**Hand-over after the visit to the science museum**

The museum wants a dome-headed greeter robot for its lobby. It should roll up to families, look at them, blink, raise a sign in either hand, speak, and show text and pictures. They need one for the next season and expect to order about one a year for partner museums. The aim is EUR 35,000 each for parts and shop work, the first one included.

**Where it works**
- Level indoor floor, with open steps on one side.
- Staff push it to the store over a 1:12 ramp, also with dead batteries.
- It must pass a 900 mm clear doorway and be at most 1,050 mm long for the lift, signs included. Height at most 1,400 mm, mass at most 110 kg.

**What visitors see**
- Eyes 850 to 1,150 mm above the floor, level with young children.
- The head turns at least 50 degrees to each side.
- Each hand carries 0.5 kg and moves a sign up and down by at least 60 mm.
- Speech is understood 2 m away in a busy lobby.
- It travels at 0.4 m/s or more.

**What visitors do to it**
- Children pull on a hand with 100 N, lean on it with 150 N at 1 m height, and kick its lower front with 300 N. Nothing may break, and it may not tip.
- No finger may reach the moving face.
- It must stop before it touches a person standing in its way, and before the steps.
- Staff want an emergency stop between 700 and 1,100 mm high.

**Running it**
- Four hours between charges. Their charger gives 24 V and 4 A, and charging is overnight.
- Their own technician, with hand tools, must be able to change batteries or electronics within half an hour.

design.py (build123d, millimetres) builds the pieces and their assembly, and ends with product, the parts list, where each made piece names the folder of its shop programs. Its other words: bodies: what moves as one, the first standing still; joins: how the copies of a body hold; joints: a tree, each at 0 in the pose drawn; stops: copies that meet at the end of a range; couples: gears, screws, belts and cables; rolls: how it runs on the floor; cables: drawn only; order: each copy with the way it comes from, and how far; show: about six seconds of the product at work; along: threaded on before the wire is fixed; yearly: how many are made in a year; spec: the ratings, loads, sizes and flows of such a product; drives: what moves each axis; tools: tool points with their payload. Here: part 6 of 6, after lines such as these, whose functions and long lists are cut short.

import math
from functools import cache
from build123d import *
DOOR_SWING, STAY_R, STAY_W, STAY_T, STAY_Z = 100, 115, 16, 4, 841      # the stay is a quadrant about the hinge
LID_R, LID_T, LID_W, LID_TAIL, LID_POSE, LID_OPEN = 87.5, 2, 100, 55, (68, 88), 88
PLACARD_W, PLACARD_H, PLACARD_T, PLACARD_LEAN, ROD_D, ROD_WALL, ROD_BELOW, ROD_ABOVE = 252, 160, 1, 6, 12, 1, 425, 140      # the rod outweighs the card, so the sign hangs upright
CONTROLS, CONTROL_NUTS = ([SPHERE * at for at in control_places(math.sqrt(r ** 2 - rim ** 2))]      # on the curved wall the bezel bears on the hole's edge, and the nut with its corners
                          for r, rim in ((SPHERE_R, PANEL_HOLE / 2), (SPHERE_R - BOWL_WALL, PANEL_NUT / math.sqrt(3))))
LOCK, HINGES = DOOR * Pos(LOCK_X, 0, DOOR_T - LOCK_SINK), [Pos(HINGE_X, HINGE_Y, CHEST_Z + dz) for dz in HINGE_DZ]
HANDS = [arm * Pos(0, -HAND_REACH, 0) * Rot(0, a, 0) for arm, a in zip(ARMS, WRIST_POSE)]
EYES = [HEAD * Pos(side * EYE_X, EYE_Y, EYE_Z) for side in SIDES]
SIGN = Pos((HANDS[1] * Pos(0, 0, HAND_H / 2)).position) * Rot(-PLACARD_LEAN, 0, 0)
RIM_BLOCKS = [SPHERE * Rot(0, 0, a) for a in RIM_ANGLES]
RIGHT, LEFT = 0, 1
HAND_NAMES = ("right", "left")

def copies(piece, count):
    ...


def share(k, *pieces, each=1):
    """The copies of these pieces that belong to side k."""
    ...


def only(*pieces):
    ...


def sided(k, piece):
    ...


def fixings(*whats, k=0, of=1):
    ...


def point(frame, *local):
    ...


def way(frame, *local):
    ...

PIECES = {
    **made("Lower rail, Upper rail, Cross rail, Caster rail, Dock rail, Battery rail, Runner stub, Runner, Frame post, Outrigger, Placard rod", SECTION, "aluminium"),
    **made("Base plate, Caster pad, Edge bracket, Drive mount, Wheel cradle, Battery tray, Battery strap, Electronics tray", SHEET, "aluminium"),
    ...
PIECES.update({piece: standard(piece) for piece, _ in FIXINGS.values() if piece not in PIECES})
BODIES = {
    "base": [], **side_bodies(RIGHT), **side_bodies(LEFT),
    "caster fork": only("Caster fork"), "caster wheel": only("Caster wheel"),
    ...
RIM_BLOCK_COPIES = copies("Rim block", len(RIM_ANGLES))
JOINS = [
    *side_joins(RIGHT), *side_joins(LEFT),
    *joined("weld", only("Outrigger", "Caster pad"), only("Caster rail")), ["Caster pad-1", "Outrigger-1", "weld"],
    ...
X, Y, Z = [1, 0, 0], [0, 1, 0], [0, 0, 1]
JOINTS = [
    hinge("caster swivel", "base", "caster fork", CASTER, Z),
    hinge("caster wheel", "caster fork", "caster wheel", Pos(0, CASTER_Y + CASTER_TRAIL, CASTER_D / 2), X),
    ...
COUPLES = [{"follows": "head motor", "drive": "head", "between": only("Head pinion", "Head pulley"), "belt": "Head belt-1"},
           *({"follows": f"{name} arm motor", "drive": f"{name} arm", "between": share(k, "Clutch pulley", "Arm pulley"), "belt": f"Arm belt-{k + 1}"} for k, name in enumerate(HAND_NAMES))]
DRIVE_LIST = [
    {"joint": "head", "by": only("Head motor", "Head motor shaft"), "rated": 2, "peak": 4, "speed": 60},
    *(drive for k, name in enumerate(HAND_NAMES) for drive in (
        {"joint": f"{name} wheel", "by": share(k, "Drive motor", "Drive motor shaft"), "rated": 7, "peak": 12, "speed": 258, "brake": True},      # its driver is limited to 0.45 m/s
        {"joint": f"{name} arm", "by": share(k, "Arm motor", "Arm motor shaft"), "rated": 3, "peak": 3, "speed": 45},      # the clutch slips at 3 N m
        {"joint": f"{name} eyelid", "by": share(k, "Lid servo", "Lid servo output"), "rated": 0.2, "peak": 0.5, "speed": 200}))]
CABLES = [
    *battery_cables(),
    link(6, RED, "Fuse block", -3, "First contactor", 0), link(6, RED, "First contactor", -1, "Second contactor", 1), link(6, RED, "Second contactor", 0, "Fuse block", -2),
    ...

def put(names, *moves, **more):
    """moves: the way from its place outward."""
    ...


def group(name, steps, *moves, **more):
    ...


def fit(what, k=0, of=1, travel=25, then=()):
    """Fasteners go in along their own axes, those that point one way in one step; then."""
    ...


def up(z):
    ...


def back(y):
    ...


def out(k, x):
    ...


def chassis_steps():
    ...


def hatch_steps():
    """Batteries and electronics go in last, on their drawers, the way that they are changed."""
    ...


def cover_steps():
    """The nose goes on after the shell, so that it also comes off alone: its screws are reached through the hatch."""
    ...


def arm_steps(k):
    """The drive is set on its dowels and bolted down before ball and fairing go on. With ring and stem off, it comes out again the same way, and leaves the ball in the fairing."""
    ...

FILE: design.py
def torso_steps():
    bowl = [put("Bowl-1"), *group("chest", [put("Chest-1"), put("Microphone-1", up(20)), put("Radar sensor-1", up(20)), *fit("radar")], back(-200)), put("Rim bridge-1", up(20)),
            *(put(name, way(at, 0, 0, 50)) for name, at in zip(only("Stop button", "Reset button", "Key switch"), CONTROLS)), *fit("controls", travel=45)]
    floor = [put("Floor plate-1"), put(copies("Lower post", 4), up(40)), *fit("lower posts")]
    shoulder = [put("Shoulder plate-1"), *fit("arm dowels"), put(copies("Upper post", 4), up(40)), *fit("upper posts"), *fit("board pillars"), *fit("display guides")]
    screen = [put(only("Display", "Display glass")), put("Display bracket-1", back(40)), *fit("display")]
    door = [put("Door-1"), put(copies("Hinge socket leaf", 2), back(20)), *fit("door hinges"), put(only("Lock body", "Lock plug"), back(-40)), *fit("lock")]
    bezel, ajar = [put("Screen bezel-1"), put("Screen gasket-1", back(20))], {"at": point(HINGES[0], 0, 0, 0), "axis": [0, 0, -1], "angle": 30}
    return [*group("bowl", bowl, up(60)), *group("floor", floor, up(360)), *fit("waist above"), *group("shoulders", shoulder, up(240)), *fit("shoulder plate"),
            put("Motion board-1", up(40)), *fit("board"), *arm_steps(RIGHT), *arm_steps(LEFT),
            *group("screen", screen, back(-140)), *group("bezel", bezel, back(-20)), *fit("bezel"),
            put(copies("Hinge pin leaf", 2), back(-20)), *fit("chest hinges"), *group("door", door, up(14), back(-160), turn=ajar),
            *(put(name, back(20), out(RIGHT, 22), back(60), up(200)) for name in [*only("Lock cam"), *fixings("cam washer", "cam")]),
            put("Door stay-1", back(60), up(80)), *fit("door stay", travel=30, then=[up(60)])]


def deck_steps():
    upper, lower = (share(n, "Head bearing outer ring", "Head bearing inner ring") for n in (0, 1))
    motor = [put("Head motor plate-1"), put(only("Head motor", "Head motor shaft"), up(-50)), *fit("head motor")]
    spindle = [put("Spindle-1"), put("Head pulley-1", up(-130)), *fit("head pulley"), put(upper, up(-110)), put("Bearing spacer-1", up(-90))]
    blocks = [step for n, name in enumerate(RIM_BLOCK_COPIES) for step in group(f"rim block {n + 1}", [put(name), *fit("deck inserts", n, 6), *fit("dome inserts", n, 6)], up(-40))]
    steps = [put("Deck-1"), *blocks, *fit("deck rim"), put("Spindle housing-1", up(-30)), *fit("spindle housing"), put(lower, up(-30)),
             *group("spindle", spindle, up(110)), put("Locknut-1", up(-40)),
             put(only("Head encoder", "Head encoder ring"), up(-40)), *fit("encoder", travel=35), *group("head motor", motor, up(-50)), *fit("head motor plate"),
             put("Head pinion-1", up(40)), *fit("head pinion"), put("Head belt-1", in_place="wound"), put(copies("Head stop buffer", 2), up(20)), put("Home sensor-1", up(60)),
             *fit("buffers"), *fit("home sensor", travel=45)]
    return [*group("deck", steps, up(140)), *fit("deck posts"), put("Dome seat-1", up(60)),
            *(put(share(n, "Dome pad", each=2), way(at, 20, 0, 0)) for n, at in enumerate(RIM_BLOCKS)), put("Deck ring-1", up(40))]


def eye_steps(k):
    drawn_in = {"turn": {"at": point(EYES[k], 0, 0, 0), "axis": X, "angle": LID_POSE[k] - LID_OPEN}} if LID_POSE[k] < LID_OPEN else {}
    steps = [put(sided(k, "eye socket")), put(share(k, "Eye white"), back(-160)), put(share(k, "Pupil"), back(-160)), put(share(k, "Lamp board"), back(90)), *fit("lamps", k, 2),
             put(share(k, "Lid servo", "Lid servo output"), out(k, 60), back(60)), *fit("servos", k, 2), put(sided(k, "eyelid"), out(k, 6), back(100), **drawn_in), *fit("lids", k, 2)]
    return group(f"{HAND_NAMES[k]} eye", steps, up(60))


def head_steps():
    nose = [put("Nose hood-1"), put("Camera-1", back(60)), *fit("camera")]
    plate = [put("Head plate-1"), put("Stop pin-1", up(-30)), *fit("stop pin"), put(copies("Head post", 2), up(40)), *fit("head posts"), *fit("head studs"),
             *eye_steps(RIGHT), *eye_steps(LEFT), *group("nose", nose, up(60)), put("Mouth strip-1", up(30)), *fit("face")]
    cap = [put("Cap-1"), *fit("cap inserts"), put("Radio receiver-1", back(-80)), put("Cap pane-1", back(-30)), *fit("cap pane")]
    shell = [put("Head shell-1"), put("Grommet-1", up(-20)), put("Cap post-1", up(40)), *group("cap", cap, up(40)), *fit("cap", travel=50)]
    lugs = [step for k in (RIGHT, LEFT) for step in group(f"{HAND_NAMES[k]} lug", [put(share(k, "Head lug")), *fit("lug inserts", k, 2)], up(10), out(k, 150))]
    return [*group("face", plate, up(60)), *fit("head plate"), *group("head shell", shell, up(240)), *lugs]


ORDER = [*chassis_steps(), *cover_steps(), *torso_steps(), *deck_steps(), *head_steps(),
         *group("dome", [put("Dome-1"), put("Dome gasket-1", up(-20))], up(400)), put("Rim band-1", up(400)), put("Band closer-1", back(40)), *fit("dome"), *hatch_steps(),
         put(only("Name strip", "Speech card"), back(-10), up(400)), put("Name card-1", back(-120)),
         *group("placard", [put("Placard rod-1"), put("Placard-1", back(-20))], way(SIGN, 0, 0, ROD_BELOW + 30))]

product = {
    "name": "Techno Tsukumaru, museum greeter robot",
    "yearly": 1,
    "pieces": PIECES, "bodies": BODIES, "joins": JOINS, "joints": JOINTS, "couples": COUPLES, "drives": DRIVE_LIST, "cables": CABLES, "order": ORDER,
    "stops": [{"joint": "door", "at": DOOR_SWING, "between": only("Door stay", "Chest")}],
    "tools": [{"on": f"Hand ring-{k + 1}", "at": point(hand, 0, 0, 0), "payload_kg": 0.5} for k, hand in enumerate(HANDS)],
    "rolls": {"along": [0, -1, 0], "wheels": [["right wheel", "Tyre-1"], ["left wheel", "Tyre-2"], ["caster wheel", "Caster wheel-1"]]},
    "show": [
        {"move": {"roll": 400, "right eyelid": LID_POSE[RIGHT] - LID_OPEN}, "seconds": 1.5},
        {"move": {"head": -45, "right arm": -25, "name card.lean": -25}, "seconds": 1},
        {"move": {"head": 45, "right arm": 5, "name card.lean": 5, "left arm": -12}, "seconds": 1.6},
        {"move": {"head": 0, "right arm": 0, "name card.lean": 0, "left arm": 16}, "seconds": 1},
        {"move": {"right eyelid": LID_POSE[RIGHT], "left eyelid": LID_POSE[LEFT]}, "seconds": 0.5},
        {"move": {"right eyelid": 0, "left eyelid": 0, "left arm": 0}, "seconds": 0.6}],
    "spec": {"grams": 94000,
             "size": [793, None, 1235], "volts": 24, "run_hours": 4},
}
